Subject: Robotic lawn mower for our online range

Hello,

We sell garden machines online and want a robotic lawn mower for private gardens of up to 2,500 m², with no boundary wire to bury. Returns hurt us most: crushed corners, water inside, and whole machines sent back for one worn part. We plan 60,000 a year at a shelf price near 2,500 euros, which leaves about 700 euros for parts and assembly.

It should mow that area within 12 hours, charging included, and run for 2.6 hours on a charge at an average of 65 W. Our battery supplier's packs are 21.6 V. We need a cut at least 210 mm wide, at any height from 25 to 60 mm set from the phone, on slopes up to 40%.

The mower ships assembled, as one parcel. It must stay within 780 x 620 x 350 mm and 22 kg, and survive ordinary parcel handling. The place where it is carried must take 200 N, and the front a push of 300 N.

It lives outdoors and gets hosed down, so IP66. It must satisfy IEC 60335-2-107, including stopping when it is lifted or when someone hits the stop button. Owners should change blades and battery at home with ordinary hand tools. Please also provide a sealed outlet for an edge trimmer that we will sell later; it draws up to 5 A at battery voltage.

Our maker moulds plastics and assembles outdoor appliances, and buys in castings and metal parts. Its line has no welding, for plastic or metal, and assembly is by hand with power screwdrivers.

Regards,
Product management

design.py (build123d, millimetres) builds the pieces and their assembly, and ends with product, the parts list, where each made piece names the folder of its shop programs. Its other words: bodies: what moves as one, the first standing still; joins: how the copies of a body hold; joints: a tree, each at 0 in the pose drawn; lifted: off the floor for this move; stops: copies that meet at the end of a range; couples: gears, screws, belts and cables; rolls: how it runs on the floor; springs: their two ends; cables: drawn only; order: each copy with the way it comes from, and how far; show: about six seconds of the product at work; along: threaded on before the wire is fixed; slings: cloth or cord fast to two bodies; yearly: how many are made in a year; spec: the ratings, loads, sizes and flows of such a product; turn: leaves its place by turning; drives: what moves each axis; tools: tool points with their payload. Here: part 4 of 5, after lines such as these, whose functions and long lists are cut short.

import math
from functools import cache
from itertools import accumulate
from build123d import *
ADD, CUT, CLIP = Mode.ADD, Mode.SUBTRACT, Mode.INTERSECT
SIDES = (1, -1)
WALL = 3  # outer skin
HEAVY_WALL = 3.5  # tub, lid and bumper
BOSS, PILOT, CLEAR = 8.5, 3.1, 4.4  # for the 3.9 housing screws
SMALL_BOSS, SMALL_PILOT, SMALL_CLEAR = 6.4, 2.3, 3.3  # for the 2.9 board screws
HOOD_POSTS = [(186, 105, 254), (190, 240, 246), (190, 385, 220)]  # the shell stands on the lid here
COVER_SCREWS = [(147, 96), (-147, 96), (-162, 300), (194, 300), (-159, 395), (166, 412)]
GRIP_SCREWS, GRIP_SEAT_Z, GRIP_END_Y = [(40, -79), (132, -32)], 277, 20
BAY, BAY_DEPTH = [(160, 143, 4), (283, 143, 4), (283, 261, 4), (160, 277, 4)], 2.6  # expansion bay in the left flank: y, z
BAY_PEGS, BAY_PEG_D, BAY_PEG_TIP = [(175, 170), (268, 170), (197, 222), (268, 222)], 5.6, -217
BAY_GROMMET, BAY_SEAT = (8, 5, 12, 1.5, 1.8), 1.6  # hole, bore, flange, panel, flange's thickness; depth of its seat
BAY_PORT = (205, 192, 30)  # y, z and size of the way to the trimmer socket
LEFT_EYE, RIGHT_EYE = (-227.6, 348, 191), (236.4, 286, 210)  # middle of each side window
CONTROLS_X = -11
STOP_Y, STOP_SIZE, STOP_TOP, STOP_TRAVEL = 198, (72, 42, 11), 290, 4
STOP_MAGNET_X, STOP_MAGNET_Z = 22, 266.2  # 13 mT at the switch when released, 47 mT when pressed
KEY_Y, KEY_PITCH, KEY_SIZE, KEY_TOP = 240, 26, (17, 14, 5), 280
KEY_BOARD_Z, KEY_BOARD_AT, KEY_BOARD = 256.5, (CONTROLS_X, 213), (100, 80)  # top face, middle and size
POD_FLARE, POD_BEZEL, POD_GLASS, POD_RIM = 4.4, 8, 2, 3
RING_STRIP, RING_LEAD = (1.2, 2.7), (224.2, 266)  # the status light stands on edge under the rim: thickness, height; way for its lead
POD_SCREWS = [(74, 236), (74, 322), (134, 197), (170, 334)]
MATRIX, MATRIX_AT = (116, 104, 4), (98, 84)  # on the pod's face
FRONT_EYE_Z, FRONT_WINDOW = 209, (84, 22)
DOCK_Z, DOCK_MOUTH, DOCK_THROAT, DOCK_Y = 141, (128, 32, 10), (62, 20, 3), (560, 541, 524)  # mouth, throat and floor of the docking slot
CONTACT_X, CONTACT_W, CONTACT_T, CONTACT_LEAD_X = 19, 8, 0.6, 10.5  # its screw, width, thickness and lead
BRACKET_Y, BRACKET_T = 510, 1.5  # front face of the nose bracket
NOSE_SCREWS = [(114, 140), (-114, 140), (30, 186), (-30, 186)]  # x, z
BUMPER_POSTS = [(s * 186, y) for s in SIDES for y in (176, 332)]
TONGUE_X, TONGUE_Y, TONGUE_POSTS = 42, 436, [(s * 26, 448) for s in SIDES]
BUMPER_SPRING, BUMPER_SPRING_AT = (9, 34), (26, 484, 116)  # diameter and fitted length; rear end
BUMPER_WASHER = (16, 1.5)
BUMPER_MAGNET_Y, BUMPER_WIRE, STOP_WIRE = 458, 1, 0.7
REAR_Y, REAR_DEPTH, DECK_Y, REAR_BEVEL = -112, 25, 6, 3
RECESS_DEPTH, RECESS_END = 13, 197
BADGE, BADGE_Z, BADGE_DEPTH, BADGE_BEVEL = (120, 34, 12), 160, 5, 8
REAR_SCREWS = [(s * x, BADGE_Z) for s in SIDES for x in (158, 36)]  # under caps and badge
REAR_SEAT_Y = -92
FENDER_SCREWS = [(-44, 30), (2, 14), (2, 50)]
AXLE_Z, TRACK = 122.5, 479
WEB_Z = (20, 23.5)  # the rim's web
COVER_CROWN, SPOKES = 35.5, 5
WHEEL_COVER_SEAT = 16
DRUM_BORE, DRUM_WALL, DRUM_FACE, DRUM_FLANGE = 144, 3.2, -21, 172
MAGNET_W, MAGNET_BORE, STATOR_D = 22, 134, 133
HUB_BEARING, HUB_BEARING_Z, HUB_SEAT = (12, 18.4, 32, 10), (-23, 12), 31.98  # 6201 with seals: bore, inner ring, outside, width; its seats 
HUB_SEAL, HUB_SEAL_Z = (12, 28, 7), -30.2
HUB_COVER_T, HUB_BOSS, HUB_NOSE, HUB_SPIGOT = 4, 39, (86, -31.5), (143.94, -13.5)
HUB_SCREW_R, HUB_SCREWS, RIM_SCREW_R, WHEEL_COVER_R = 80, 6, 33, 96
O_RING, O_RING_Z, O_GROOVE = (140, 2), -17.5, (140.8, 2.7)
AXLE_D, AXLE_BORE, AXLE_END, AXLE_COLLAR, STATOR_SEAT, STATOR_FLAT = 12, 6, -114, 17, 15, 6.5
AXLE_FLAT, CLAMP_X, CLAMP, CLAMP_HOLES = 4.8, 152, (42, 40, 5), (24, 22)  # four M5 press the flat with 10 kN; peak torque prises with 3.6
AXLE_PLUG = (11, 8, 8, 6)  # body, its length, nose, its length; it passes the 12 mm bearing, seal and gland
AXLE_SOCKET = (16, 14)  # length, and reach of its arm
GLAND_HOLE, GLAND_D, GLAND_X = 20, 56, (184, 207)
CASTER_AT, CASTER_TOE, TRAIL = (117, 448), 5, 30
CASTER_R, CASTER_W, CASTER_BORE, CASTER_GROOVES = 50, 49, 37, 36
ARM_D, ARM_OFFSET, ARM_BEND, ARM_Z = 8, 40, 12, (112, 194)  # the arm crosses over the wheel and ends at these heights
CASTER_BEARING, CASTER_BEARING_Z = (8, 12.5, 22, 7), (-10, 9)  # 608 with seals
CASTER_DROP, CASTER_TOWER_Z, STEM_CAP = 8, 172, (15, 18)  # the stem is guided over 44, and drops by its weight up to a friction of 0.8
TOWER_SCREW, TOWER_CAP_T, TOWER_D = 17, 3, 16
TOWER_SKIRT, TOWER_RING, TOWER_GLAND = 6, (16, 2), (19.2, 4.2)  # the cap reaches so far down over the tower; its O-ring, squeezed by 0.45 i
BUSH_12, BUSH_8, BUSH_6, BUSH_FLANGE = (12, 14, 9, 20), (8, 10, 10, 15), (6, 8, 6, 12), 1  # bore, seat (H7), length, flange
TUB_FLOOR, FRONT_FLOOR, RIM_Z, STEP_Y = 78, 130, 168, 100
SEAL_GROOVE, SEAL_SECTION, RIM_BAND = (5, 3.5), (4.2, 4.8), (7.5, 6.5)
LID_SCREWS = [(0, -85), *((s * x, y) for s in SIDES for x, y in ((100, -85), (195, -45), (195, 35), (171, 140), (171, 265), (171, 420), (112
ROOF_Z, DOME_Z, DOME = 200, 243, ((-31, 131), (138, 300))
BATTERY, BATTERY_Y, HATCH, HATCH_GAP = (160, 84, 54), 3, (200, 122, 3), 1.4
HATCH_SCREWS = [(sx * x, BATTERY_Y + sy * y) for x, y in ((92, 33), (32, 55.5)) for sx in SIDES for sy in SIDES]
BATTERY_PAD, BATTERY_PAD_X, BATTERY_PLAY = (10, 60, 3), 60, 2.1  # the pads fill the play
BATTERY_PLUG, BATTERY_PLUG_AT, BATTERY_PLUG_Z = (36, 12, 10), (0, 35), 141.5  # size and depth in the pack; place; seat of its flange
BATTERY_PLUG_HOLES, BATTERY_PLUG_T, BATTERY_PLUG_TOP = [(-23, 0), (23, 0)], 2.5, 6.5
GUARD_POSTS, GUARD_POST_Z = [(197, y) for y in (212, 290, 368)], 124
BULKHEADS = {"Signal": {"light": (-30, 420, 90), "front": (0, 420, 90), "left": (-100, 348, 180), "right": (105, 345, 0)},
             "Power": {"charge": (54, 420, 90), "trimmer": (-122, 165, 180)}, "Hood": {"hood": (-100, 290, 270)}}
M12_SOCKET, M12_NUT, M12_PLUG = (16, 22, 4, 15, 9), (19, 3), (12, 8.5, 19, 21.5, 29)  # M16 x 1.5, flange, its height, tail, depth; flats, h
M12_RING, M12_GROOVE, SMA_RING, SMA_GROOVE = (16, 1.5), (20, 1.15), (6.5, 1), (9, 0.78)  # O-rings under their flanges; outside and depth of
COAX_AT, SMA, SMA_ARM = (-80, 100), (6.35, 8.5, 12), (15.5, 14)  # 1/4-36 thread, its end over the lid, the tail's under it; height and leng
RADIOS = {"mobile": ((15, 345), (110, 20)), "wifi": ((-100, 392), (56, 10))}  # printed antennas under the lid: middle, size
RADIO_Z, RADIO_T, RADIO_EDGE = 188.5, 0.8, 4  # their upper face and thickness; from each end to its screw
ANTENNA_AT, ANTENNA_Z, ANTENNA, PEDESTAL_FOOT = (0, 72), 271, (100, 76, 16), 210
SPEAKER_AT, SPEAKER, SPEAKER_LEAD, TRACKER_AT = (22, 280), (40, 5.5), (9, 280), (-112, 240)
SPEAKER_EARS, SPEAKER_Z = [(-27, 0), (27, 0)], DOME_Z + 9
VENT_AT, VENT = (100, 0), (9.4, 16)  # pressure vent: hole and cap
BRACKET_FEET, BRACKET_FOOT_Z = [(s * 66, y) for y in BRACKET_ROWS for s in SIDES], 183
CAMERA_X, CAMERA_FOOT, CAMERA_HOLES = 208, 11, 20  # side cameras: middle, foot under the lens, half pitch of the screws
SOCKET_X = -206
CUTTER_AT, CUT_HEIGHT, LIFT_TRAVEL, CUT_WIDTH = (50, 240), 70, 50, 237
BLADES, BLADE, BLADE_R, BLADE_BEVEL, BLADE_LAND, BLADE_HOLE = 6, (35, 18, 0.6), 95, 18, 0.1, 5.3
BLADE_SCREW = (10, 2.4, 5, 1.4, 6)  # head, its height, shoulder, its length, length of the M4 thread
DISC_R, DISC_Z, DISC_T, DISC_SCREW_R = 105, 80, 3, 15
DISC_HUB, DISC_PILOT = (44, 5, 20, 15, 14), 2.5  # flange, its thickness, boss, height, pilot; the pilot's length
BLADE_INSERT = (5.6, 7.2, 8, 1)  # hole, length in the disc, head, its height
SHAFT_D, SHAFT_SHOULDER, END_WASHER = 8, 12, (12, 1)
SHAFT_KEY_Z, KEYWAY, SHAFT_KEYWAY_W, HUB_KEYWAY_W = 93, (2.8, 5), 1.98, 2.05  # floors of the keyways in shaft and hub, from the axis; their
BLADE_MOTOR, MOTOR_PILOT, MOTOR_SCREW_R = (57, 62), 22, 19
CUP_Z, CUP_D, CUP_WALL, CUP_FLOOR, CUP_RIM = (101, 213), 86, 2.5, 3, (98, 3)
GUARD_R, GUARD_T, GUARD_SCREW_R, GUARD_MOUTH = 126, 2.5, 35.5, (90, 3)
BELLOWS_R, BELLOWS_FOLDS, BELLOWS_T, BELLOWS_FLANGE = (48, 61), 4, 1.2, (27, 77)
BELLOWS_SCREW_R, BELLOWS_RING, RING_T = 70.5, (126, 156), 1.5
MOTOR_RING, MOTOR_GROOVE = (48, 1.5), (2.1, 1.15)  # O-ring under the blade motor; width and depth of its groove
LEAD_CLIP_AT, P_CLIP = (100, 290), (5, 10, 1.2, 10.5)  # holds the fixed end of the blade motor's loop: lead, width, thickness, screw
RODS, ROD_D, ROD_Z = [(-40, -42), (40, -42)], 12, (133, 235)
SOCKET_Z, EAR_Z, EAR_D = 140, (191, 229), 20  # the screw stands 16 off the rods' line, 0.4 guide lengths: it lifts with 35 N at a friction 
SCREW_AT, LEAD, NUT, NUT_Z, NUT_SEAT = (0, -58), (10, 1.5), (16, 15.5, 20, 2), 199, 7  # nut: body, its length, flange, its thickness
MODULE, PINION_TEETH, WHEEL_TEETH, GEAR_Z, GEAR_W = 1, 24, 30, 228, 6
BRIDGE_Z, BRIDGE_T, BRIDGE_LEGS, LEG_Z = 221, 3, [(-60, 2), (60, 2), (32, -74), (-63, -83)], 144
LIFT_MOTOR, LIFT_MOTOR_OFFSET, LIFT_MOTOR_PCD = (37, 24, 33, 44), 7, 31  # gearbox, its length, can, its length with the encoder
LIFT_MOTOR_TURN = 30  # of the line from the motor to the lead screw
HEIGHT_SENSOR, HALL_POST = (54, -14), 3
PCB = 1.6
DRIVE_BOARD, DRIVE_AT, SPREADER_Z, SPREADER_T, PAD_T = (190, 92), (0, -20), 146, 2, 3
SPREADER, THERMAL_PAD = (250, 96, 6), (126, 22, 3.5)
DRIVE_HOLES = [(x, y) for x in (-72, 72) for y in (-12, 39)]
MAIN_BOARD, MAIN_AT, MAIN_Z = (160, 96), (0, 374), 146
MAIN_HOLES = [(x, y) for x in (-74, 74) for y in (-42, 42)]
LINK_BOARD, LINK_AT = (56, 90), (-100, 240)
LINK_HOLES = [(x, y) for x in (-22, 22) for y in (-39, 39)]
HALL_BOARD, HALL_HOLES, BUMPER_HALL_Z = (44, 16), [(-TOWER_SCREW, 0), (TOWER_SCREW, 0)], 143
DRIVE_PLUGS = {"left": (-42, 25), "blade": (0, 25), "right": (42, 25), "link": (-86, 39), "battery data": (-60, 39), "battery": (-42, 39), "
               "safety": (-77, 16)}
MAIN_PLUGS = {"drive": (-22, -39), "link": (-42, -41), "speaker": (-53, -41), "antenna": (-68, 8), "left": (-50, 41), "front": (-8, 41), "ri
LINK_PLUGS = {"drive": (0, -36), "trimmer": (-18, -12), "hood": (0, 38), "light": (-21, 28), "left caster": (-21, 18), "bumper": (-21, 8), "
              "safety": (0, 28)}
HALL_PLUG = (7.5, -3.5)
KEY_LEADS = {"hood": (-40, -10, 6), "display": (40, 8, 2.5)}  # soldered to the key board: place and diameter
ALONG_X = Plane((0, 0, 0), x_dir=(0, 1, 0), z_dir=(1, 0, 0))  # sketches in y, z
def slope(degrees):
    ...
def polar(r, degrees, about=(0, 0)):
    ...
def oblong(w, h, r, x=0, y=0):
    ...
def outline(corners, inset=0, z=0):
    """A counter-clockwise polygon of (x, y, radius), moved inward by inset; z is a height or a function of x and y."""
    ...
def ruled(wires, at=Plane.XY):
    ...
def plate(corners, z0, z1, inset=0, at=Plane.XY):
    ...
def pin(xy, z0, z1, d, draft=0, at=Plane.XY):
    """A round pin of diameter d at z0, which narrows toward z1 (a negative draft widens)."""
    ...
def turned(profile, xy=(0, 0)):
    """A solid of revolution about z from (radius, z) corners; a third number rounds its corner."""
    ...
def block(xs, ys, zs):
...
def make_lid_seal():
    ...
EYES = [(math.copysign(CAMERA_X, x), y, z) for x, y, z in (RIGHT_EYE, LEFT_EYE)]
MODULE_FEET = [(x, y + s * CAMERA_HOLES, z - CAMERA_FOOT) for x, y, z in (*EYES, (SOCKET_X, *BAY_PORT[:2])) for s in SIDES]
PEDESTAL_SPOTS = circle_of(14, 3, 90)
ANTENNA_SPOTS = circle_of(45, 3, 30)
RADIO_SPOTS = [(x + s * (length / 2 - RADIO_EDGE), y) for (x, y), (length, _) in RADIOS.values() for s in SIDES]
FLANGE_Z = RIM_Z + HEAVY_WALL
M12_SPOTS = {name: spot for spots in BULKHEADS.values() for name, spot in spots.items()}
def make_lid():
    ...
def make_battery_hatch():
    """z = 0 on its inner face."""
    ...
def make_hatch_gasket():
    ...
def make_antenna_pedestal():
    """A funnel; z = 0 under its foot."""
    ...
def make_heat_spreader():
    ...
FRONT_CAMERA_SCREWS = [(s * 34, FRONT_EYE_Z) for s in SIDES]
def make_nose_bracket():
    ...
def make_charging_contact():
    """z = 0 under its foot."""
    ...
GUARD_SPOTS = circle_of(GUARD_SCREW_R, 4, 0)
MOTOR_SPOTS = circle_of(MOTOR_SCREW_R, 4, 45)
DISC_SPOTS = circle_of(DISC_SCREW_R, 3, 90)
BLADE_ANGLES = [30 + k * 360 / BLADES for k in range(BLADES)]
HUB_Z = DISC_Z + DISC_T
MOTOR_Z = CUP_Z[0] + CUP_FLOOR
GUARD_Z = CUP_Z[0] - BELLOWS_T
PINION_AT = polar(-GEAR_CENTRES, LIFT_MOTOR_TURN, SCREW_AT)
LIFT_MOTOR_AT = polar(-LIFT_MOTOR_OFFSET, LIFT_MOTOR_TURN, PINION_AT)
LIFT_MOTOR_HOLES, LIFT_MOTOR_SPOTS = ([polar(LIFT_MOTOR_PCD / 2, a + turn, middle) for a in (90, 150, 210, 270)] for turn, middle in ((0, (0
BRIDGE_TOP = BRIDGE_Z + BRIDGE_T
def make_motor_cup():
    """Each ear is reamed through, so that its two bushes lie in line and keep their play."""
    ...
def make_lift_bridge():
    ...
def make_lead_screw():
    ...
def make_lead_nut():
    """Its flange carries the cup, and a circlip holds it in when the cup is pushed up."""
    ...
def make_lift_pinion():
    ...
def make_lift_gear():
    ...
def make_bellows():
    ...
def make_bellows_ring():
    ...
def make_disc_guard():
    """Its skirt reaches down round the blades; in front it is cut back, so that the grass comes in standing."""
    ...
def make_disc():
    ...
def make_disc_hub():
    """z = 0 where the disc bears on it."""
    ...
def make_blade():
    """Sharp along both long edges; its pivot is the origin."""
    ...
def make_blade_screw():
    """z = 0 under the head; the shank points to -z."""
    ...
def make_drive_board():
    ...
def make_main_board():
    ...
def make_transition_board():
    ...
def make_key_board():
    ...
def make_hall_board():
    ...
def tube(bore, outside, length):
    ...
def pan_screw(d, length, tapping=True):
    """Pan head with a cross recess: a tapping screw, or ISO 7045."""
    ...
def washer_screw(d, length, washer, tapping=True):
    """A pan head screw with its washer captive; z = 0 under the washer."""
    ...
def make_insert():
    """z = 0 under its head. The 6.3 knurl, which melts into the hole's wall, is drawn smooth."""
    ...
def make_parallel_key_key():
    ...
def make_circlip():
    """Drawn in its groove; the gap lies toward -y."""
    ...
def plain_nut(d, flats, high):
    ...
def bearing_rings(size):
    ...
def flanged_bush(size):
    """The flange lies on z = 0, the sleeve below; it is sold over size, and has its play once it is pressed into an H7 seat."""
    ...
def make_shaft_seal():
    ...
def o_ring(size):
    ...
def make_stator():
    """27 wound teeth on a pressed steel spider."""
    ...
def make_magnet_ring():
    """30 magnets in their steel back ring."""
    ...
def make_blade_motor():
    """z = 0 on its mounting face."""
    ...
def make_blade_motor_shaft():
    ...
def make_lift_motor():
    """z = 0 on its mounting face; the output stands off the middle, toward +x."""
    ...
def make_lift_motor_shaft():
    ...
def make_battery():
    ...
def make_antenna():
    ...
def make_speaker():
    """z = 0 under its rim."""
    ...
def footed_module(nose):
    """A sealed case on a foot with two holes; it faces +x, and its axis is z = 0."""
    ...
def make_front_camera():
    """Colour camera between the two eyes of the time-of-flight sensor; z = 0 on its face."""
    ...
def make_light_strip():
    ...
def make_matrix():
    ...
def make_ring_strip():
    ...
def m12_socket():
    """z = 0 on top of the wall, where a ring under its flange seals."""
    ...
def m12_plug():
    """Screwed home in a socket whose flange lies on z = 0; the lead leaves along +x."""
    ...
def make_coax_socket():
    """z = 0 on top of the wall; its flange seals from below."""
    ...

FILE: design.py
def make_coax_plug():
    (d, end, _), (level, arm) = SMA, SMA_ARM
    with BuildPart() as plug:
        add(plain_nut(d, 8, 4).translate((0, 0, end - 4)))
        add([pin((0, 0), end, level + 3.5, 8), pin((0, level), 0, arm, 5, at=ALONG_X)])
    return plug.part


def printed_antenna(size):
    with BuildPart() as antenna:
        add(plate(oblong(*size, 1), 0, -RADIO_T))
        add([pin((s * (size[0] / 2 - RADIO_EDGE), 0), 0, -RADIO_T, SMALL_CLEAR) for s in SIDES], mode=CUT)
    return antenna.part


def make_battery_plug():
    """z = 0 under its flange; its nose finds the pack's socket as the pack goes in."""
    plan, tip = oblong(*BATTERY_PLUG[:2], 2), HATCH_Z + BATTERY[2] - BATTERY_PLUG[2] - BATTERY_PLUG_Z
    with BuildPart() as plug:
        add(ruled([outline(plan, 1.5, tip), outline(plan, 0, tip + 2.5), outline(plan, 0, BATTERY_PLUG_TOP)]))
        add(plate(oblong(2 * BATTERY_PLUG_HOLES[1][0] + 8, BATTERY_PLUG[1], 3), 0, BATTERY_PLUG_T))
        add([pin(p, 0, BATTERY_PLUG_T, SMALL_CLEAR + 0.5) for p in BATTERY_PLUG_HOLES], mode=CUT)
    return plug.part


def axle_plug_nose(spare=0):
    _, length, nose, reach = AXLE_PLUG
    return pin((0, 0), -length, -length - reach, nose + spare).cut(block((-5, 5), (nose / 2 - 1 + spare / 2, 5), (0, -20)))


def make_axle_plug():
    """Moulded on the stator's lead. z = 0 on the axle's end, whose bore its stem stops."""
    with BuildPart() as plug:
        add([pin((0, 0), 0, 10, AXLE_BORE + 0.4), pin((0, 0), 0, -AXLE_PLUG[1], AXLE_PLUG[0]), axle_plug_nose()])
    return plug.part


def make_axle_socket():
    """Drawn on its plug; the lead leaves along +x."""
    body, start = AXLE_PLUG[0], -AXLE_PLUG[1]
    with BuildPart() as socket_:
        add([pin((0, 0), start, start - AXLE_SOCKET[0], body), pin((0, start - AXLE_SOCKET[0] + body / 2), 0, AXLE_SOCKET[1], 8, at=ALONG_X)])
        add(axle_plug_nose(-0.2), mode=CUT)
    return socket_.part


def make_bay_grommet():
    """z = 0 on the outside of the wall."""
    (hole, bore, flange), (panel, t) = (d / 2 for d in BAY_GROMMET[:3]), BAY_GROMMET[3:]
    with BuildPart() as grommet:
        add(turned([(bore, t - 0.4), (bore + 0.4, t), (flange - 0.7, t), (flange, t - 0.7), (flange, 0), (hole, 0), (hole, -panel), (flange, -panel), (flange, 0.7 - panel - t), (flange - 0.7, -panel - t), (bore, -panel - t)]))
    return grommet.part


def make_p_clip():
    """Drawn shut on z = 0; the lead runs along y."""
    d, width, t, screw = P_CLIP
    with BuildPart() as clip:
        with BuildSketch(Plane.XZ):
            with Locations((0, d / 2 + t)):
                Circle(d / 2 + t)
            Rectangle(screw + width / 2, 2 * t, align=(Align.MIN, Align.MIN))
            with Locations((0, d / 2 + t)):
                Circle(d / 2, mode=CUT)
        extrude(amount=width / 2, both=True)
        add(pin((screw, 0), 0, 2 * t, CLEAR), mode=CUT)
    return clip.part


def make_battery_pad():
    with BuildPart() as pad:
        add(plate(oblong(*BATTERY_PAD[:2], 1), 0, BATTERY_PAD[2]))
    return pad.part


def make_vent():
    """z = 0 on top of the wall."""
    hole, cap = (d / 2 for d in VENT)
    with BuildPart() as vent:
        add(turned([(0, 5), (cap - 1, 5), (cap, 4), (cap, 0), (hole + 0.3, 0), (hole + 0.3, -HEAVY_WALL), (hole + 1, -HEAVY_WALL), (hole - 0.4, -HEAVY_WALL - 2), (2.5, -HEAVY_WALL - 2), (2.5, 3), (0, 3)]))
    return vent.part


def make_thermal_pad():
    with BuildPart() as pad:
        add(plate(oblong(*THERMAL_PAD[:2], 1), 0, THERMAL_PAD[2]))
    return pad.part


# ---------------------------------------------------------------- where the pieces stand
def facing(origin, way, across=None):
    return Plane(origin, x_dir=across or ((1, 0, 0) if abs(way[0]) < 0.9 else (0, 1, 0)), z_dir=way).location


def from_above(spots, z, on=Location()):
    return [on * Pos(p[0], p[1], z) for p in spots]


def from_below(spots, z, on=Location()):
    return [on * Pos(p[0], p[1], z) * Rot(180, 0, 0) for p in spots]


WHEELS = [facing((s * TRACK / 2, 0, AXLE_Z), (s, 0, 0), (0, s, 0)) for s in SIDES]
AXLE_ENDS = [wheel * Pos(0, 0, AXLE_END) * Rot(0, 0, 90 - s * 90) for s, wheel in zip(SIDES, WHEELS)]
SWIVELS = [Pos(x, y) * Rot(0, 0, math.copysign(CASTER_TOE, x)) for x, y in CASTERS]
CASTER_WHEELS = [swivel * facing((0, -TRAIL, CASTER_R), (1, 0, 0)) for swivel in SWIVELS]
CUTTER = Pos(*CUTTER_AT)
BLADE_PLACES = [CUTTER * Rot(0, 0, a) * Pos(BLADE_R, 0, CUT_HEIGHT) for a in BLADE_ANGLES]
DRIVE_Z = SPREADER_Z + SPREADER_T + PAD_T
HALLS = [*((x, y, TOWER_CAP_Z + TOWER_CAP_T) for x, y in CASTERS), (*BUMPER_HALL_AT, BUMPER_HALL_Z), (*at_cutter(HEIGHT_SENSOR), BRIDGE_TOP + HALL_POST)]
M12_PLACES = {kind: [Pos(x, y, ROOF_Z) * Rot(0, 0, turn) for x, y, turn in spots.values()] for kind, spots in BULKHEADS.items()}
CEILING_Z = ROOF_Z - HEAVY_WALL

if __name__ == "__main__":
    screw_13, small_screw = pan_screw(3.9, 13), pan_screw(2.9, 9.5)
    m12, angled = m12_socket(), m12_plug()
    m3, m4, m4_long, m5 = pan_screw(3, 6, False), pan_screw(4, 8, False), pan_screw(4, 12, False), pan_screw(5, 12, False)
    hub_inner, hub_outer = bearing_rings(HUB_BEARING)
    caster_inner, caster_outer = bearing_rings(CASTER_BEARING)
    bush_8, bush_6, magnet = flanged_bush(BUSH_8), flanged_bush(BUSH_6), tube(0, 8, 3)
    copies = lambda shape, places: [place * shape for place in places]
    on_wheels = lambda shape, z=0: copies(shape, [wheel * Pos(0, 0, z) for wheel in WHEELS])
    assembly = Compound(children=[
        Location() * make_tub(),  # Tub-1
        Pos(0, 0, RIM_Z - SEAL_GROOVE[1]) * make_lid_seal(),  # Lid seal-1
        Location() * make_lid(),  # Lid-1
        *copies(screw_13, from_above(LID_SCREWS, FLANGE_Z)),  # Lid screw
        *copies(m12, M12_PLACES["Signal"]),  # Signal socket
        *copies(m12, M12_PLACES["Power"]),  # Power socket
        *copies(m12, M12_PLACES["Hood"]),  # Hood socket
        *copies(o_ring(M12_RING), from_above(M12_SPOTS.values(), ROOF_Z + M12_GROOVE[1] / 2)),  # Socket O-ring
        *copies(plain_nut(M12_SOCKET[0], *M12_NUT), from_below(M12_SPOTS.values(), CEILING_Z)),  # Socket nut
        *copies(angled, M12_PLACES["Signal"]),  # Signal plug
        *copies(angled, M12_PLACES["Power"]),  # Power plug
        *copies(angled, M12_PLACES["Hood"]),  # Hood plug
        Pos(*COAX_AT, ROOF_Z) * make_coax_socket(),  # Coax socket-1
        Pos(*COAX_AT, CEILING_Z - SMA_GROOVE[1] / 2) * o_ring(SMA_RING),  # Coax O-ring-1
        Pos(*COAX_AT, ROOF_Z) * plain_nut(SMA[0], 8, 2),  # Coax nut-1
        Pos(*COAX_AT, ROOF_Z) * make_coax_plug(),  # Coax plug-1

        Pos(*RADIOS["mobile"][0], RADIO_Z) * printed_antenna(RADIOS["mobile"][1]),  # Mobile antenna-1
        Pos(*RADIOS["wifi"][0], RADIO_Z) * printed_antenna(RADIOS["wifi"][1]),  # WiFi antenna-1
        *copies(small_screw, from_below(RADIO_SPOTS, RADIO_Z - RADIO_T)),  # Radio screw
        Pos(*BATTERY_PLUG_AT, BATTERY_PLUG_Z) * make_battery_plug(),  # Battery plug-1
        *copies(small_screw, from_above(BATTERY_PLUG_HOLES, BATTERY_PLUG_Z + BATTERY_PLUG_T, Pos(*BATTERY_PLUG_AT))),  # Battery plug screw
        Pos(0, BATTERY_Y, HATCH_Z) * make_battery(),  # Battery-1
        *copies(make_battery_pad(), from_above([(s * BATTERY_PAD_X, BATTERY_Y) for s in SIDES], HATCH_Z + BATTERY[2])),  # Battery pad
        Pos(0, BATTERY_Y, HATCH_Z) * make_hatch_gasket(),  # Hatch gasket-1
        Pos(0, BATTERY_Y, HATCH_Z) * make_battery_hatch(),  # Battery hatch-1
        *copies(screw_13, from_below(HATCH_SCREWS, HATCH_Z - HATCH[2])),  # Hatch screw
        *on_wheels(make_axle()),  # Axle
        *on_wheels(make_stator()),  # Hub stator
        *on_wheels(make_magnet_ring(), -MAGNET_W / 2),  # Hub rotor
        *on_wheels(make_hub_drum()),  # Hub drum
        *on_wheels(make_hub_cover()),  # Hub cover
        *copies(hub_inner, [wheel * Pos(0, 0, z) for wheel in WHEELS for z in HUB_BEARING_Z]),  # Hub bearing inner ring
        *copies(hub_outer, [wheel * Pos(0, 0, z) for wheel in WHEELS for z in HUB_BEARING_Z]),  # Hub bearing outer ring
        *on_wheels(make_shaft_seal(), HUB_SEAL_Z),  # Shaft seal
        *on_wheels(o_ring((O_GROOVE[0], O_RING[1])), O_RING_Z),  # Hub O-ring
        *copies(m4_long, [p for wheel in WHEELS for p in from_below(HUB_SCREW_SPOTS, DRUM_FACE - HUB_COVER_T, wheel)]),  # Hub screw
        *on_wheels(make_rim()),  # Rim
        *on_wheels(make_tyre()),  # Tyre
        *copies(m5, [p for wheel in WHEELS for p in from_above(RIM_SCREW_SPOTS, WEB_Z[1], wheel)]),  # Rim screw
        *on_wheels(make_wheel_cover()),  # Wheel cover
        *copies(screw_13, [p for wheel in WHEELS for p in from_below(WHEEL_COVER_SPOTS, WHEEL_COVER_SEAT - WALL, wheel)]),  # Wheel cover screw
        *copies(make_axle_plug(), AXLE_ENDS),  # Axle plug
        *copies(make_axle_socket(), AXLE_ENDS),  # Axle socket
        *on_wheels(make_axle_gland(), GLAND_X[0] - TRACK / 2),  # Axle gland
        *copies(make_axle_saddle(), from_above(CLAMPS, AXLE_Z)),  # Axle saddle
        *copies(pan_screw(3.9, 16), [p for c in CLAMPS for p in from_above(SADDLE_SPOTS, AXLE_Z, Pos(*c))]),  # Saddle screw
        *copies(make_axle_clamp(), from_above(CLAMPS, CLAMP_TOP)),  # Axle clamp
        *copies(pan_screw(5, 16, False), [p for c in CLAMPS for p in from_above(CLAMP_SPOTS, CLAMP_TOP + CLAMP[2], Pos(*c))]),  # Clamp screw
        *copies(bush_8, from_above(CASTERS, CASTER_TOWER_Z) + from_below(CASTERS, FRONT_FLOOR)),  # Caster bush
        *copies(make_caster_arm(), SWIVELS),  # Caster arm
        *copies(tube(1.2, 2, 12), [swivel * facing(Vector(ARM_PIN_X, -TRAIL, CASTER_R) - ARM_PIN_WAY * 6, tuple(ARM_PIN_WAY)) for swivel in SWIVELS]),  # Arm pin
        *copies(caster_inner, [wheel * Pos(0, 0, z) for wheel in CASTER_WHEELS for z in CASTER_BEARING_Z]),  # Caster bearing inner ring
        *copies(caster_outer, [wheel * Pos(0, 0, z) for wheel in CASTER_WHEELS for z in CASTER_BEARING_Z]),  # Caster bearing outer ring
        *copies(tube(8.2, 11, CASTER_BEARING_Z[1] - CASTER_BEARING_Z[0] - CASTER_BEARING[3]), [wheel * Pos(0, 0, CASTER_BEARING_Z[0] + CASTER_BEARING[3]) for wheel in CASTER_WHEELS]),  # Bearing spacer
        *copies(washer_screw(4, 8, END_WASHER, False), [wheel * Pos(0, 0, ARM_END) * Rot(180, 0, 0) for wheel in CASTER_WHEELS]),  # Axle screw
        *copies(make_caster_rim(), CASTER_WHEELS),  # Caster rim
        *copies(make_caster_tyre(), CASTER_WHEELS),  # Caster tyre
        *copies(make_caster_cap(), [wheel * Rot(turn, 0, 0) * Pos(0, 0, CASTER_W / 2) for wheel in CASTER_WHEELS for turn in (0, 180)]),  # Caster cap
        *copies(o_ring(TOWER_RING), from_above(CASTERS, CASTER_TOWER_Z + TOWER_GLAND_Z - TOWER_RING[1] / 2)),  # Tower O-ring
        *copies(magnet, from_above(CASTERS, ARM_Z[1])),  # Lift magnet
        *copies(make_stem_cap(), [swivel * Pos(0, 0, STEM_CAP_Z) for swivel in SWIVELS]),  # Stem cap
        *copies(tube(1.2, 2, 14), [swivel * facing((-7, 0, STEM_PIN_Z), (1, 0, 0)) for swivel in SWIVELS]),  # Stem pin
        *copies(make_tower_cap(), from_above(CASTERS, CASTER_TOWER_Z)),  # Tower cap
        *copies(make_hall_board(), [Pos(*p) for p in HALLS]),  # Hall board
        *copies(pan_screw(2.9, 45), [p for x, y, z in HALLS[:2] for p in from_above(HALL_HOLES, z + PCB, Pos(x, y))]),  # Tower screw
        *copies(small_screw, [p for x, y, z in HALLS[2:] for p in from_above(HALL_HOLES, z + PCB, Pos(x, y))]),  # Hall screw
        *copies(tube(0, ROD_D, ROD_Z[1] - ROD_Z[0]), from_above(RODS, ROD_Z[0], CUTTER)),  # Guide rod
        *copies(flanged_bush(BUSH_12), from_above(RODS, EAR_Z[1], CUTTER) + from_below(RODS, EAR_Z[0], CUTTER)),  # Guide bush
        *copies(bush_6, from_above([SCREW_AT], SOCKET_Z, CUTTER) + from_below([SCREW_AT], BRIDGE_Z, CUTTER)),  # Screw bush
        CUTTER * Pos(*SCREW_AT) * make_lead_screw(),  # Lead screw-1
        CUTTER * Pos(*SCREW_AT, NUT_Z) * make_lead_nut(),  # Lead nut-1
        CUTTER * Pos(*SCREW_AT, CUP_Z[1]) * make_circlip(),  # Nut circlip-1
        CUTTER * make_motor_cup(),  # Motor cup-1
        CUTTER * Pos(*HEIGHT_SENSOR, CUP_Z[1] - 3) * magnet,  # Height magnet-1
        CUTTER * make_lift_bridge(),  # Lift bridge-1
        *copies(screw_13, from_above(BRIDGE_LEGS, LEG_Z + WALL, CUTTER)),  # Bridge screw
        CUTTER * Pos(*LIFT_MOTOR_AT, BRIDGE_Z) * Rot(0, 0, LIFT_MOTOR_TURN) * make_lift_motor(),  # Lift motor-1
        CUTTER * Pos(*PINION_AT, BRIDGE_Z) * make_lift_motor_shaft(),  # Lift motor shaft-1
        *copies(pan_screw(3, 8, False), from_above(LIFT_MOTOR_SPOTS, BRIDGE_TOP, CUTTER)),  # Lift motor screw
        CUTTER * Pos(*PINION_AT, GEAR_Z) * make_lift_pinion(),  # Lift pinion-1
        CUTTER * Pos(*SCREW_AT, GEAR_Z) * make_lift_gear(),  # Lift gear-1
        CUTTER * Pos(0, 0, MOTOR_Z - MOTOR_GROOVE[1] + MOTOR_RING[1] / 2) * o_ring(MOTOR_RING),  # Motor O-ring-1
        CUTTER * Pos(0, 0, MOTOR_Z) * make_blade_motor(),  # Blade motor-1
        CUTTER * Pos(0, 0, MOTOR_Z) * make_blade_motor_shaft(),  # Blade motor shaft-1
        *copies(pan_screw(4, 10, False), from_below(MOTOR_SPOTS, CUP_Z[0], CUTTER)),  # Blade motor screw
        Pos(*LEAD_CLIP_AT, LEG_Z) * Rot(0, 0, 90) * make_p_clip(),  # Lead clip-1
        Pos(*CLIP_SCREW, LEG_Z + 2 * P_CLIP[2]) * screw_13,  # Clip screw-1
        CUTTER * make_bellows(),  # Bellows-1
        CUTTER * Pos(0, 0, FRONT_FLOOR - BELLOWS_T - RING_T) * make_bellows_ring(),  # Bellows ring-1
        *copies(screw_13, from_below(BELLOWS_SPOTS, FRONT_FLOOR - BELLOWS_T - RING_T, CUTTER)),  # Bellows screw
        CUTTER * make_disc_guard(),  # Disc guard-1
        *copies(screw_13, from_below(GUARD_SPOTS, GUARD_Z - GUARD_T, CUTTER)),  # Guard screw
        CUTTER * Pos(0, 0, HUB_Z) * make_disc_hub(),  # Disc hub-1
        CUTTER * facing((KEYWAY[0], 0, SHAFT_KEY_Z), (1, 0, 0), (0, 0, 1)) * make_parallel_key_key(),  # Shaft key-1
        *copies(washer_screw(4, 8, END_WASHER, False), from_below([CUTTER_AT], HUB_Z - DISC_PILOT)),  # End screw
        CUTTER * make_disc(),  # Disc-1
        *copies(m4, from_below(DISC_SPOTS, DISC_Z, CUTTER)),  # Disc screw
        *copies(make_insert(), [place * Pos(0, 0, BLADE_SCREW[3] + BLADE_INSERT[1]) for place in BLADE_PLACES]),  # Blade insert
        *copies(make_blade(), BLADE_PLACES),  # Blade
        *copies(make_blade_screw(), [place * Rot(180, 0, 0) for place in BLADE_PLACES]),  # Blade screw
        Pos(*DRIVE_AT, SPREADER_Z) * make_heat_spreader(),  # Heat spreader-1
        Pos(*DRIVE_AT, SPREADER_Z + SPREADER_T) * make_thermal_pad(),  # Thermal pad-1
        *copies(tube(3.2, 6, PAD_T), from_above(DRIVE_HOLES, SPREADER_Z + SPREADER_T, Pos(*DRIVE_AT))),  # Board spacer
        Pos(*DRIVE_AT, DRIVE_Z) * make_drive_board(),  # Drive board-1
        *copies(pan_screw(2.9, 16), from_above(DRIVE_HOLES, DRIVE_Z + PCB, Pos(*DRIVE_AT))),  # Drive board screw
        Pos(*MAIN_AT, MAIN_Z) * make_main_board(),  # Main board-1
        Pos(*LINK_AT, MAIN_Z) * make_transition_board(),  # Transition board-1
        *copies(small_screw, from_above(around(MAIN_AT, MAIN_HOLES) + around(LINK_AT, LINK_HOLES), MAIN_Z + PCB)),  # Board screw
        Pos(*ANTENNA_AT, PEDESTAL_FOOT) * make_antenna_pedestal(),  # Antenna pedestal-1
        *copies(screw_13, from_above(PEDESTAL_SPOTS, PEDESTAL_FOOT + WALL, Pos(*ANTENNA_AT))),  # Pedestal screw
        Pos(*ANTENNA_AT, ANTENNA_Z) * make_antenna(),  # Antenna-1
        *copies(small_screw, from_above(ANTENNA_SPOTS, ANTENNA_Z + PCB, Pos(*ANTENNA_AT))),  # Antenna screw
        Pos(*SPEAKER_AT, SPEAKER_Z - 1.5) * tube(SPEAKER[0] - 6, SPEAKER[0], 1.5),  # Speaker gasket-1
        Pos(*SPEAKER_AT, SPEAKER_Z) * make_speaker(),  # Speaker-1
        *copies(small_screw, from_above(SPEAKER_EARS, SPEAKER_Z + 1, Pos(*SPEAKER_AT))),  # Speaker screw
        Pos(*VENT_AT, ROOF_Z) * make_vent(),  # Vent-1
        *copies(footed_module(14), [Pos(*eye) * Rot(0, 0, 180 * (eye[0] < 0)) for eye in EYES]),  # Side camera
        Pos(SOCKET_X, *BAY_PORT[:2]) * Rot(0, 0, 180) * footed_module(20),  # Trimmer socket-1
        *copies(small_screw, [Pos(x, y, z + 2) for x, y, z in MODULE_FEET]),  # Module screw
        Location() * make_nose_bracket(),  # Nose bracket-1
        facing((0, BRACKET_Y - BRACKET_T, FRONT_EYE_Z), (0, 1, 0)) * make_front_camera(),  # Front camera-1
        *copies(m3, [facing((x, BRACKET_Y, z), (0, 1, 0)) for x, z in FRONT_CAMERA_SCREWS]),  # Camera screw
        Location() * make_nose_panel(),  # Nose panel-1
        *copies(screw_13, [facing((x, BRACKET_Y - BRACKET_T, z), (0, -1, 0)) for x, z in NOSE_SCREWS]),  # Nose screw
        *copies(screw_13, from_above(BRACKET_FEET, BRACKET_FOOT_Z + BRACKET_T)),  # Bracket screw
        *copies(make_charging_contact(), [facing((s * CONTACT_X, DOCK_Y[2], DOCK_Z), (0, 1, 0), (s, 0, 0)) for s in SIDES]),  # Charging contact
        *copies(small_screw, [facing((s * CONTACT_X, DOCK_Y[2] + CONTACT_T, DOCK_Z), (0, 1, 0)) for s in SIDES]),  # Contact screw
        Location() * make_visor(),  # Visor-1
        Location() * make_front_window(),  # Front window-1
        Location() * make_light_guide(),  # Light guide-1
        Location() * make_light_strip(),  # Light strip-1
        Location() * make_body_shell(),  # Body shell-1
        *copies(screw_13, [p for x, y, z in HOOD_POSTS for p in from_below([(x, y), (-x, y)], z - WALL)]),  # Shell screw
        *copies(make_bay_grommet(), [facing(at, tuple(way)) for at, way in (flank_at(*p, BAY_DEPTH + BAY_SEAT) for p in BAY_PEGS)]),  # Bay grommet
        Location() * make_bay_cover(),  # Bay cover-1
        Location() * make_grip_liner(),  # Grip liner-1
        *copies(screw_13, from_below([(s * x, y) for x, y in GRIP_SCREWS for s in SIDES], GRIP_SEAT_Z - WALL)),  # Grip screw
        *copies(make_side_window(), [facing(eye, (math.copysign(1, eye[0]), 0, 0)) for eye in (RIGHT_EYE, LEFT_EYE)]),  # Side window
        Location() * make_top_cover(),  # Top cover-1
        *copies(screw_13, [from_below([p], cover_seat(*p) - WALL)[0] for p in COVER_SCREWS]),  # Cover screw
        Pos(CONTROLS_X, STOP_Y) * make_stop_cap(),  # Stop cap-1
        *copies(tube(0, 6, 3), from_above([(CONTROLS_X + s * STOP_MAGNET_X, STOP_Y) for s in SIDES], STOP_MAGNET_Z)),  # Stop magnet
        Pos(CONTROLS_X, STOP_Y, KEY_ROOF_Z) * tube(STOP_SPRING[0] - 2 * STOP_WIRE, *STOP_SPRING),  # Stop spring-1
        Pos(CONTROLS_X, KEY_Y) * make_key_mat(),  # Key mat-1
        Pos(*KEY_BOARD_AT, KEY_BOARD_Z - PCB) * make_key_board(),  # Key board-1
        Location() * make_key_housing(),  # Key housing-1
        Location() * make_potting(),  # Potting-1
        *copies(small_screw, from_below(KEY_POSTS, KEY_FOOT_Z)),  # Key board screw
        Location() * make_display_pod(),  # Display pod-1
        *copies(screw_13, [from_below([p], pod_seat(*p) - WALL)[0] for p in POD_SCREWS]),  # Pod screw
        Location() * make_ring_strip(),  # Status light-1
        POD_FACE.location * make_display_rim(),  # Display rim-1
        POD_FACE.location * make_display_window(),  # Display window-1
        POD_FACE.location * make_matrix(),  # LED matrix-1
        Location() * make_bumper(),  # Bumper-1
        Pos(0, BUMPER_MAGNET_Y, FRONT_FLOOR - 6) * tube(0, 10, 5),  # Bumper magnet-1
        *copies(tube(BUMPER_SPRING[0] - 2 * BUMPER_WIRE, *BUMPER_SPRING), [facing((s * BUMPER_SPRING_AT[0], *BUMPER_SPRING_AT[1:]), (0, 1, 0)) for s in SIDES]),  # Bumper spring
        *copies(washer_screw(3.9, 9.5, BUMPER_WASHER), from_below(BUMPER_POSTS, WASHER_Z) + from_below(TONGUE_POSTS, TONGUE_WASHER_Z)),  # Bumper screw
        Location() * make_side_guard(),  # Side guard-1
        *copies(pan_screw(3.9, 19), from_below(GUARD_POSTS, GUARD_POST_Z - WALL)),  # Side guard screw
        Location() * make_rear_panel(),  # Rear panel-1
        *copies(screw_13, [facing((x, REAR_SEAT_Y, z), (0, -1, 0)) for x, z in REAR_SCREWS]),  # Rear screw
        facing((0, REAR_Y + BADGE_DEPTH + 1.5, BADGE_Z), (0, -1, 0)) * make_badge(),  # Badge-1
        *copies(make_recess_cap(), [facing((0, REAR_Y + RECESS_DEPTH + 1.6, BADGE_Z), (0, -1, 0), (s, 0, 0)) for s in SIDES]),  # Recess cap
        deck(1).location * make_right_fender(),  # Right fender-1
        deck(-1).location * make_left_fender(),  # Left fender-1
        *copies(small_screw, [p for s in SIDES for p in from_below([(s * u, v) for u, v in FENDER_SCREWS], -WALL, deck(s).location)]),  # Fender screw
    ])


# ---------------------------------------------------------------- the product
UP, DOWN, AHEAD, BACK = [0, 0, 1], [0, 0, -1], [0, 1, 0], [0, -1, 0]
HANDS = ("right", "left")
GREY, DARK, BLACK, ORANGE = "#4a5160 plastic", "#2e2f33 plastic", "#141416 plastic", "#f55a1e plastic"


def named(piece, count, group=0):
    """The copies of one group of that many."""
    return [f"{piece}-{group * count + k + 1}" for k in range(count)]


def of(group, *pieces):
    """One group's copies of several pieces; a piece is its name, or (name, count)."""
    return [copy for p in pieces for copy in (named(p, 1, group) if isinstance(p, str) else named(*p, group))]


def put(copies, way=None, travel=30):
    return {"put": [copies] if isinstance(copies, str) else copies, **({"from": list(way), "travel": travel} if way else {})}


def made(material, finish, *names):
    return {name: {"folder": name.lower().replace(" ", "_"), "material": material, "finish": finish} for name in names}


def bought(what, *names, **more):
    return {name: {"bought": what, **more} for name in names}


def thread(male, d, pitch, start, end):
    return {"male": male, "d": d, "pitch": pitch, "from": list(start), "to": list(end)}


def way_of(place):
    return [round(v, 6) for v in Plane(place).z_dir]


def against(way):
    return [-v for v in way]


def drive_steps(k):
    out = way_of(WHEELS[k])
    inward, (near, far) = against(out), zip(named("Hub bearing inner ring", 2, k), named("Hub bearing outer ring", 2, k))
    return {"group": f"{HANDS[k]} drive", "steps": [
        put(of(k, "Axle")), put(of(k, "Hub stator"), out), put(of(k, "Axle plug"), inward),
        {"group": f"{HANDS[k]} drum", "steps": [put(of(k, "Hub drum")), put(list(far), inward, 50), put(of(k, "Hub rotor"), inward, 40)]}, put(f"@{HANDS[k]} drum", out, 50),
        {"group": f"{HANDS[k]} hub cover", "steps": [put(of(k, "Hub cover")), put(of(k, "Shaft seal"), out), put(list(near), out), put(of(k, "Hub O-ring"), out, 10)]}, put(f"@{HANDS[k]} hub cover", inward, 125),
        put(named("Hub screw", HUB_SCREWS, k), inward),
        {"group": f"{HANDS[k]} tyre", "steps": [put(of(k, "Rim")), put(of(k, "Tyre"), out, 60)]}, put(f"@{HANDS[k]} tyre", out, 60), put(named("Rim screw", SPOKES, k), out),
        put(of(k, "Wheel cover"), out), put(named("Wheel cover screw", SPOKES, k), inward, 60)]}

def caster_steps(k):
    inward = way_of(CASTER_WHEELS[k])
    out, (far, near), caps = against(inward), zip(named("Caster bearing inner ring", 2, k), named("Caster bearing outer ring", 2, k)), named("Caster cap", 2, k)
    return {"group": f"{HANDS[k]} caster", "steps": [
        put(of(k, "Caster arm")), put(of(k, "Arm pin"), against(way_of(SWIVELS[k] * facing((0, 0, 0), tuple(ARM_PIN_WAY)))), 20),
        {"group": f"{HANDS[k]} caster wheel", "steps": [put(of(k, "Caster rim")), put(of(k, "Caster tyre"), inward, 55), put(list(near), inward), put(of(k, "Bearing spacer"), out, 40), put(list(far), out), put(caps[0], inward, 20), put(caps[1], out, 20)]},
        put(f"@{HANDS[k]} caster wheel", out, 55), put(of(k, "Axle screw"), out)]}


def m12_copies(half):
    return [copy for kind, spots in BULKHEADS.items() for copy in named(f"{kind} {half}", len(spots))]


def bulkhead_steps(shell, seal, way):
    return {"group": shell.lower(), "steps": [put(shell), put(seal, against(way), 20)]}, put(f"@{shell.lower()}", way)


POD_UP = way_of(POD_FACE.location)
ORDER = [
    put("Tub-1"), put(named("Caster bush", 2, 0), UP), put(named("Caster bush", 2, 1), DOWN),
    *(step for k in (0, 1) for step in (caster_steps(k), put(f"@{HANDS[k]} caster", DOWN, 100))),
    put(named("Lift magnet", 2), UP, 40), put(named("Stem cap", 2), UP),
    *(put(of(k, "Stem pin"), way_of(SWIVELS[k] * facing((0, 0, 0), (-s, 0, 0))), 20) for k, s in enumerate(SIDES)),
    *(step for k, hand in enumerate(HANDS) for step in ({"group": f"{hand} tower cap", "steps": [put(of(k, "Tower cap")), put(of(k, "Tower O-ring"), DOWN, 10)]}, put(f"@{hand} tower cap", UP, 40))),
    put(named("Hall board", 3), UP, 40), put(named("Tower screw", 4), UP, 50), put(named("Hall screw", 2), UP, 40),
    put(["Screw bush-1", *named("Guide rod", 2)], UP, 45),
    {"group": "cup", "steps": [put("Motor cup-1"), put([*named("Guide bush", 2, 0), "Height magnet-1"], UP), put([*named("Guide bush", 2, 1), "Lead nut-1"], DOWN), put("Nut circlip-1", UP), put("Lead screw-1", UP, 100),
                               put("Motor O-ring-1", UP, 120), put(["Blade motor-1", "Blade motor shaft-1"], UP, 150), put(named("Blade motor screw", 4), DOWN), put("Shaft key-1", [1, 0, 0], 10)]}, put("@cup", UP, 160),
    {"group": "bridge", "steps": [put("Lift bridge-1"), put("Screw bush-2", DOWN), put(["Lift motor-1", "Lift motor shaft-1"], DOWN, 95), put(named("Lift motor screw", 4), UP), put("Lift pinion-1", UP),
                                  put("Hall board-4", UP), put(named("Hall screw", 2, 1), UP)]}, put("@bridge", UP, 100),
    put(named("Bridge screw", 4), UP, 95), put("Lift gear-1", UP), put("Lead clip-1", UP), put("Clip screw-1", UP),
    put("Bellows-1", DOWN, 60), put("Bellows ring-1", DOWN, 60), put(named("Bellows screw", len(BELLOWS_SPOTS)), DOWN, 60), put("Disc hub-1", DOWN), put("End screw-1", DOWN),
    put([*named("Axle saddle", 2), "Battery plug-1"], UP, 60), put([*named("Saddle screw", 8), *named("Battery plug screw", 2)], UP, 60),
    *(step for k in (0, 1) for step in (put(of(k, "Axle gland"), way_of(WHEELS[k])), drive_steps(k), put(f"@{HANDS[k]} drive", way_of(WHEELS[k]), 105), put(of(k, "Axle socket"), against(way_of(WHEELS[k])), 10))),
    put(named("Axle clamp", 2), UP, 50), put(named("Clamp screw", 8), UP, 60),
    put("Heat spreader-1", UP), put(["Thermal pad-1", *named("Board spacer", 4)], UP), put(["Drive board-1", "Main board-1", "Transition board-1"], UP), put([*named("Drive board screw", 4), *named("Board screw", 8)], UP, 40),
    {"group": "lid", "steps": [put("Lid-1"), *(step for shell, seal in zip(m12_copies("socket"), named("Socket O-ring", len(M12_SPOTS))) for step in bulkhead_steps(shell, seal, UP)),
                               *bulkhead_steps("Coax socket-1", "Coax O-ring-1", DOWN), put(["Vent-1", "Speaker gasket-1"], UP), put([*named("Socket nut", len(M12_SPOTS)), "Mobile antenna-1", "WiFi antenna-1"], DOWN),
                               put(named("Radio screw", 4), DOWN), put(["Coax nut-1", "Speaker-1"], UP), put(named("Speaker screw", 2), UP)]},
    # The lid's own leads are plugged into the boards while it hangs over the tub; all that comes later is plugged into the lid from outside
    put("Lid seal-1", UP), put("@lid", UP, 80), put(named("Lid screw", len(LID_SCREWS)), UP),
    {"group": "battery", "steps": [put("Battery-1"), put(named("Battery pad", 2), UP)]}, put("@battery", DOWN, 70),
    {"group": "hatch", "steps": [put("Battery hatch-1"), put("Hatch gasket-1", UP)]}, put("@hatch", DOWN), put(named("Hatch screw", len(HATCH_SCREWS)), DOWN),
    put(["Antenna pedestal-1", *named("Side camera", 2), "Trimmer socket-1"], UP), put([*named("Pedestal screw", 3), *named("Module screw", 6)], UP, 80), put("Antenna-1", UP), put(named("Antenna screw", 3), UP),
    {"group": "nose", "steps": [put("Nose panel-1"), put(named("Charging contact", 2), AHEAD, 45), put(named("Contact screw", 2), AHEAD, 50),
                                {"group": "camera", "steps": [put("Nose bracket-1"), put("Front camera-1", BACK), put(named("Camera screw", 2), AHEAD)]}, put("@camera", BACK, 60), put(named("Nose screw", 4), BACK, 50)]},
    put("@nose", AHEAD, 80), put(named("Bracket screw", len(BRACKET_FEET)), UP, 50),
    {"group": "visor", "steps": [put("Visor-1"), put("Front window-1", AHEAD)]}, put("@visor", AHEAD, 80), {"group": "light", "steps": [put("Light guide-1"), put("Light strip-1", BACK)]}, put("@light", UP),
    put([*m12_copies("plug"), "Coax plug-1"], UP, 15),
    {"group": "hood", "steps": [
        put("Body shell-1"), put([*named("Bay grommet", 4), "Side window-2"], [-1, 0, 0]), put("Bay cover-1", [-1, 0, 0]), put("Grip liner-1", DOWN, 70), put(named("Grip screw", 4), DOWN, 50),
        {"group": "top", "steps": [
            put("Top cover-1"),
            {"group": "pod", "steps": [put("Display pod-1"), put("Side window-1", [1, 0, 0]), put("Status light-1", UP), put("Display rim-1", POD_UP),
                                       {"group": "display", "steps": [put("Display window-1"), put("LED matrix-1", against(POD_UP))]}, put("@display", POD_UP)]},
            put("@pod", UP, 140), put(named("Pod screw", 4), DOWN),
            {"group": "stop", "steps": [put("Stop cap-1"), put(named("Stop magnet", 2), DOWN)]}, put(["@stop"], DOWN, 40), put("Stop spring-1", DOWN, 40),
            {"group": "keys", "steps": [put("Key housing-1"), put("Key board-1", DOWN), {**put("Potting-1"), "in_place": "poured"}, put("Key mat-1", UP)]}, put("@keys", DOWN, 40), put(named("Key board screw", 4), DOWN)]},
        put("@top", UP, 170), put(named("Cover screw", len(COVER_SCREWS)), DOWN)]},
    put("@hood", UP, 160), put(named("Shell screw", 6), DOWN, 100),
    {"group": "bumper", "steps": [put("Bumper-1"), put(["Bumper magnet-1", *named("Bumper spring", 2)], UP)]}, put("@bumper", DOWN, 140),
    put(named("Bumper screw", 6), DOWN), put("Side guard-1", DOWN, 70), put(named("Side guard screw", len(GUARD_POSTS)), DOWN, 85),
    {"group": "tail", "steps": [put("Rear panel-1"), *(step for k, s in enumerate(SIDES) for step in (put(f"{HANDS[k].title()} fender-1", way_of(deck(s).location)), put(named("Fender screw", 3, k), against(way_of(deck(s).location)))))]},
    put("@tail", BACK, 220), put(named("Rear screw", 4), BACK, 40), put(["Badge-1", *named("Recess cap", 2)], BACK),
    put("Disc guard-1", DOWN, 50), put(named("Guard screw", 4), DOWN, 40),
    {"group": "disc", "steps": [put("Disc-1"), put(named("Blade insert", BLADES), UP)]}, put("@disc", DOWN), put(named("Disc screw", 3), DOWN), put(named("Blade", BLADES), DOWN), put(named("Blade screw", BLADES), DOWN),
]


def lead(d, corners, finish="black rubber", body="chassis"):
    """A cable along those corners, bent to a little over three diameters."""
    points = [Vector(*c) for c in corners]
    ways = [(b - a).normalized() for a, b in zip(points, points[1:])]
    through = [(points[0], ways[0])]
    for p, before, after in zip(points[1:], ways, ways[1:]):
        run = 3.2 * d * slope(before.get_angle(after) / 2)
        through += [(p - before * run, before), (p + after * run, after)]
    return {"d": d, "finish": finish, "through": [[body, [round(v, 2) for v in p], [round(v, 3) for v in way]] for p, way in [*through, (points[-1], ways[-1])]]}


def socket(middle, plugs, z):
    """For one board: the corners of a lead that rises from a socket to a height."""
    return lambda name, height, dx=0: [(middle[0] + plugs[name][0] + dx, middle[1] + plugs[name][1], at) for at in (z + PCB + 1, height)]


def inside(name, height):
    """The corners of the lead that hangs from a socket of the lid, down to a height."""
    return [(*M12_SPOTS[name][:2], z) for z in (ROOF_Z - M12_SOCKET[3], height)]


def outside(name, length, aside=0):
    """The corners of a lead over its last length, into an angled plug on the lid."""
    x, y, turn = M12_SPOTS[name]
    return [(*polar(M12_PLUG[4] + run, turn, (x + aside, y)), ROOF_Z + M12_PLUG[3]) for run in (length, 0)]


def from_radio(name, height):
    return [(*RADIOS[name][0], z) for z in (RADIO_Z - RADIO_T, height)]


def from_keys(name, height):
    x, y, _ = KEY_LEADS[name]
    return [(KEY_BOARD_AT[0] + x, KEY_BOARD_AT[1] + y, z) for z in (KEY_BOARD_Z - PCB, height)]


def from_hall(k, y):
    x, middle, z = HALLS[k]
    return [(x + HALL_PLUG[0], at, z + PCB + 2) for at in (middle + HALL_PLUG[1], y)]


def charging_lead(s, finish):
    x, y, lane = s * CONTACT_LEAD_X, BRACKET_Y + 3.4, M12_SPOTS["charge"][0] + 2 * s
    return lead(2.4, [(x, DOCK_Y[2], DOCK_Z), (x, y, DOCK_Z), (x, y, 166 - 2 * s), (lane, y, 166 - 2 * s), (lane, y, 188), (lane, 495, 188), (lane, 495, 212), *outside("charge", 20, 2 * s)], finish)


on_drive, on_main, on_link = socket(DRIVE_AT, DRIVE_PLUGS, DRIVE_Z), socket(MAIN_AT, MAIN_PLUGS, MAIN_Z), socket(LINK_AT, LINK_PLUGS, MAIN_Z)
MATRIX_PLUG, RING_PLUG = (POD_FACE.from_local_coords((MATRIX_AT[0] + dx, MATRIX_AT[1], -POD_GLASS - MATRIX[2])) for dx in (0, 40))
BATTERY_LEAD_Z, STATOR_LEAD_X, AXLE_END_X = BATTERY_PLUG_Z + BATTERY_PLUG_TOP, TRACK / 2 - 3.8, TRACK / 2 + AXLE_END
HARNESS_X = AXLE_END_X - AXLE_PLUG[1] - AXLE_SOCKET[0] + AXLE_PLUG[0] / 2
LIFT_LEAD = (CUTTER_AT[0] + LIFT_MOTOR_AT[0], CUTTER_AT[1] + LIFT_MOTOR_AT[1] - LIFT_MOTOR[2] / 2, 158)
CLIP_Z = LEG_Z + P_CLIP[0] / 2 + P_CLIP[2]
BLADE_LEAD = [lead(5, [(*CUTTER_AT, MOTOR_Z + BLADE_MOTOR[1]), (*CUTTER_AT, 229), (CUTTER_AT[0], LEAD_CLIP_AT[1], 229), (25, LEAD_CLIP_AT[1], 229)], body="cutting unit"),  # a free loop lies between the two
              lead(5, [(25, LEAD_CLIP_AT[1], CLIP_Z), (134, LEAD_CLIP_AT[1], CLIP_Z), (134, 110, 153), (60, 60, 186), *on_drive("blade", 186)[::-1]])]
CABLES = [
    # In the tub
    lead(6, [(2, BATTERY_PLUG_AT[1], BATTERY_LEAD_Z), (2, BATTERY_PLUG_AT[1], 176), *on_drive("battery", 176)[::-1]], "red rubber"),
    lead(3, [(-12, BATTERY_PLUG_AT[1], BATTERY_LEAD_Z), (-12, BATTERY_PLUG_AT[1], 164), (-60, BATTERY_PLUG_AT[1] + 6, 164), *on_drive("battery data", 164)[::-1]]),
    *(lead(4, [(s * STATOR_LEAD_X, 0, AXLE_Z + 41), (s * STATOR_LEAD_X, 0, AXLE_Z), (s * (AXLE_END_X + 10), 0, AXLE_Z)]) for s in SIDES),
    *(lead(4, [(s * HARNESS_X, AXLE_SOCKET[1], AXLE_Z), (s * HARNESS_X, 40, AXLE_Z), (s * HARNESS_X, 40, 184), (s * HARNESS_X, 5, 184), *on_drive(hand, 184)[::-1]]) for s, hand in zip(SIDES, HANDS)),
    {**BLADE_LEAD[0], "through": BLADE_LEAD[0]["through"] + BLADE_LEAD[1]["through"]},
    lead(3.5, [LIFT_LEAD, (LIFT_LEAD[0], 110, 158), (54, 50, 167), *on_drive("lift", 167)[::-1]]),
    lead(5, [*on_drive("main", 174), (14, 70, 174), (-36, 120, 174), (-36, 300, 174), *on_main("drive", 174)[::-1]]),
    lead(5, [*on_drive("link", 172), (-100, 70, 172), *on_link("drive", 172)[::-1]]),
    lead(3.5, [*on_drive("safety", 166), (-77, 70, 166), (-88, 200, 166), *on_link("safety", 166)[::-1]]),
    lead(3, [*on_main("link", 165), *on_link("main", 165)[::-1]]),
    lead(2.5, [*from_hall(0, 424), (HALLS[0][0] + HALL_PLUG[0], 424, 172), (130, 385, 154), (100, 312, 158), (-50, 312, 158), (-58, 258, 158), *on_link("right caster", 158)[::-1]]),
    lead(2.5, [*from_hall(1, 424), (HALLS[1][0] + HALL_PLUG[0], 424, 174), (-140, 330, 168), (-140, 258, 168), *on_link("left caster", 168)[::-1]]),
    lead(2.5, [*from_hall(2, 430), (-90, 430, 152), (-100, 380, 150), (-146, 340, 152), (-146, 248, 160), *on_link("bumper", 160)[::-1]]),
    lead(2.5, [*from_hall(3, 144), (HALLS[3][0] + HALL_PLUG[0], 144, 148), (40, 132, 148), (-56, 132, 148), (-56, 244, 160), *on_link("height", 160)[::-1]]),
    # From the lid to the boards, with slack enough to lift the lid and unplug them
    lead(6, [*inside("charge", 163), (144, 375, 163), (144, 90, 163), (86, 60, 176), *on_drive("charge", 176)[::-1]]),
    lead(4, [*inside("front", 170), (14, 372, 170), (-24, 372, 170), *on_main("front", 170)[::-1]]),
    lead(4, [*inside("right", 170), (30, 340, 170), *on_main("right", 170)[::-1]]),
    lead(4, [*inside("left", 170), (-35, 345, 170), *on_main("left", 170)[::-1]]),
    lead(2.5, [*inside("light", 176), (-70, 425, 176), (-118, 340, 176), *on_link("light", 176)[::-1]]),
    lead(6, [*inside("hood", 165), (-125, 325, 165), (-90, 350, 160), (-62, 318, 165), *on_link("hood", 170)[::-1]]),
    lead(5, [*inside("trimmer", 167), (-112, 125, 160), (-150, 125, 160), (-150, 190, 160), *on_link("trimmer", 170)[::-1]]),
    lead(1.8, [(*COAX_AT, ROOF_Z - SMA[2]), (*COAX_AT, 180), (-66, 200, 186), *on_main("antenna", 186)[::-1]]),
    lead(1.1, [*from_radio("mobile", 183), (15, 400, 183), (44, 400, 183), *on_main("mobile", 183)[::-1]]),
    lead(1.1, [*from_radio("wifi", 180), (-100, 367, 180), *on_main("wifi", 180)[::-1]]),
    lead(2.5, [(*SPEAKER_LEAD, SPEAKER_Z - 0.8), (*SPEAKER_LEAD, 188), (-53, SPEAKER_LEAD[1], 188), *on_main("speaker", 188)[::-1]]),
    # Outside the tub
    charging_lead(1, "red rubber"), charging_lead(-1, "black rubber"),
    lead(4, [(0, BRACKET_Y - BRACKET_T - 14, FRONT_EYE_Z), (0, 482, FRONT_EYE_Z), *outside("front", 12)]),
    lead(4, [(CAMERA_X - 8, *RIGHT_EYE[1:]), (172, *RIGHT_EYE[1:]), *outside("right", 26)]),
    lead(4, [(8 - CAMERA_X, *LEFT_EYE[1:]), (-184, *LEFT_EYE[1:]), *outside("left", 33)]),
    lead(2.8, [(*ANTENNA_AT, ANTENNA_Z), (*ANTENNA_AT, 202), (-32, COAX_AT[1], 203), *((COAX_AT[0] + SMA_ARM[1] + run, COAX_AT[1], ROOF_Z + SMA_ARM[0]) for run in (18, 0))]),
    lead(2.5, [(-30, 523.5, 230), (-30, 490, 230), *outside("light", 20)]),
    lead(5, [(SOCKET_X + 8, *BAY_PORT[:2]), (-176, *BAY_PORT[:2]), *outside("trimmer", 21)]),
    lead(KEY_LEADS["hood"][2], [*from_keys("hood", 230), (-55, 70, 236), (-100, 70, 236), (-100, 200, 236), *outside("hood", 28)]),  # with a loop, to plug it while the hood is lifted
    lead(KEY_LEADS["display"][2], [*from_keys("display", 244.6), (70, 230, 244.6), (MATRIX_PLUG.X, MATRIX_PLUG.Y, 256), tuple(MATRIX_PLUG)]),
    lead(1.2, [(*RING_LEAD, pod_top(*RING_LEAD) - POD_GLASS - RING_DEPTH), (*RING_LEAD, 272), (RING_PLUG.X, RING_PLUG.Y, 274), tuple(RING_PLUG)]),
]

HUB_MOTOR = "frameless outer-rotor brushless motor 144 x 22, 24 V, 6.5 N m, Hall sensors"
BLADE_DRIVE = "brushless motor 57 x 62, 24 V 100 W, 3000 rpm, Hall sensors, sealed shaft with keyway and tapped end"
LIFT_DRIVE = "short-shaft geared DC motor 37 x 68, 24 V 8 W, 0.18 N m, 200 rpm, with Hall pulse output"
M12_RATINGS = {"Signal": "A, 4 pins, 4 A", "Power": "T, 4 pins, 12 A", "Hood": "A, 12 pins, 1.5 A"}
M12_THREADS = [thread(True, M12_SOCKET[0], 1.5, (0, 0, -M12_SOCKET[3]), (0, 0, 0)),
               *(thread(male, M12_PLUG[0], 1, (0, 0, M12_SOCKET[2] - long), (0, 0, M12_SOCKET[2])) for male, long in ((False, M12_SOCKET[4]), (True, M12_PLUG[1])))]
SCREW_TURN = 360 / LEAD[1]  # degrees of the lead screw to a millimetre of height

product = {
    "name": "Robotic lawn mower",
    "yearly": 60000,
    "pieces": {
        **made("PP-GF30", BLACK, "Tub", "Lid", "Battery hatch", "Side guard", "Disc guard"),
        **made("ASA", GREY, "Body shell", "Bay cover", "Nose panel", "Rear panel", "Badge", "Recess cap", "Right fender", "Left fender"),
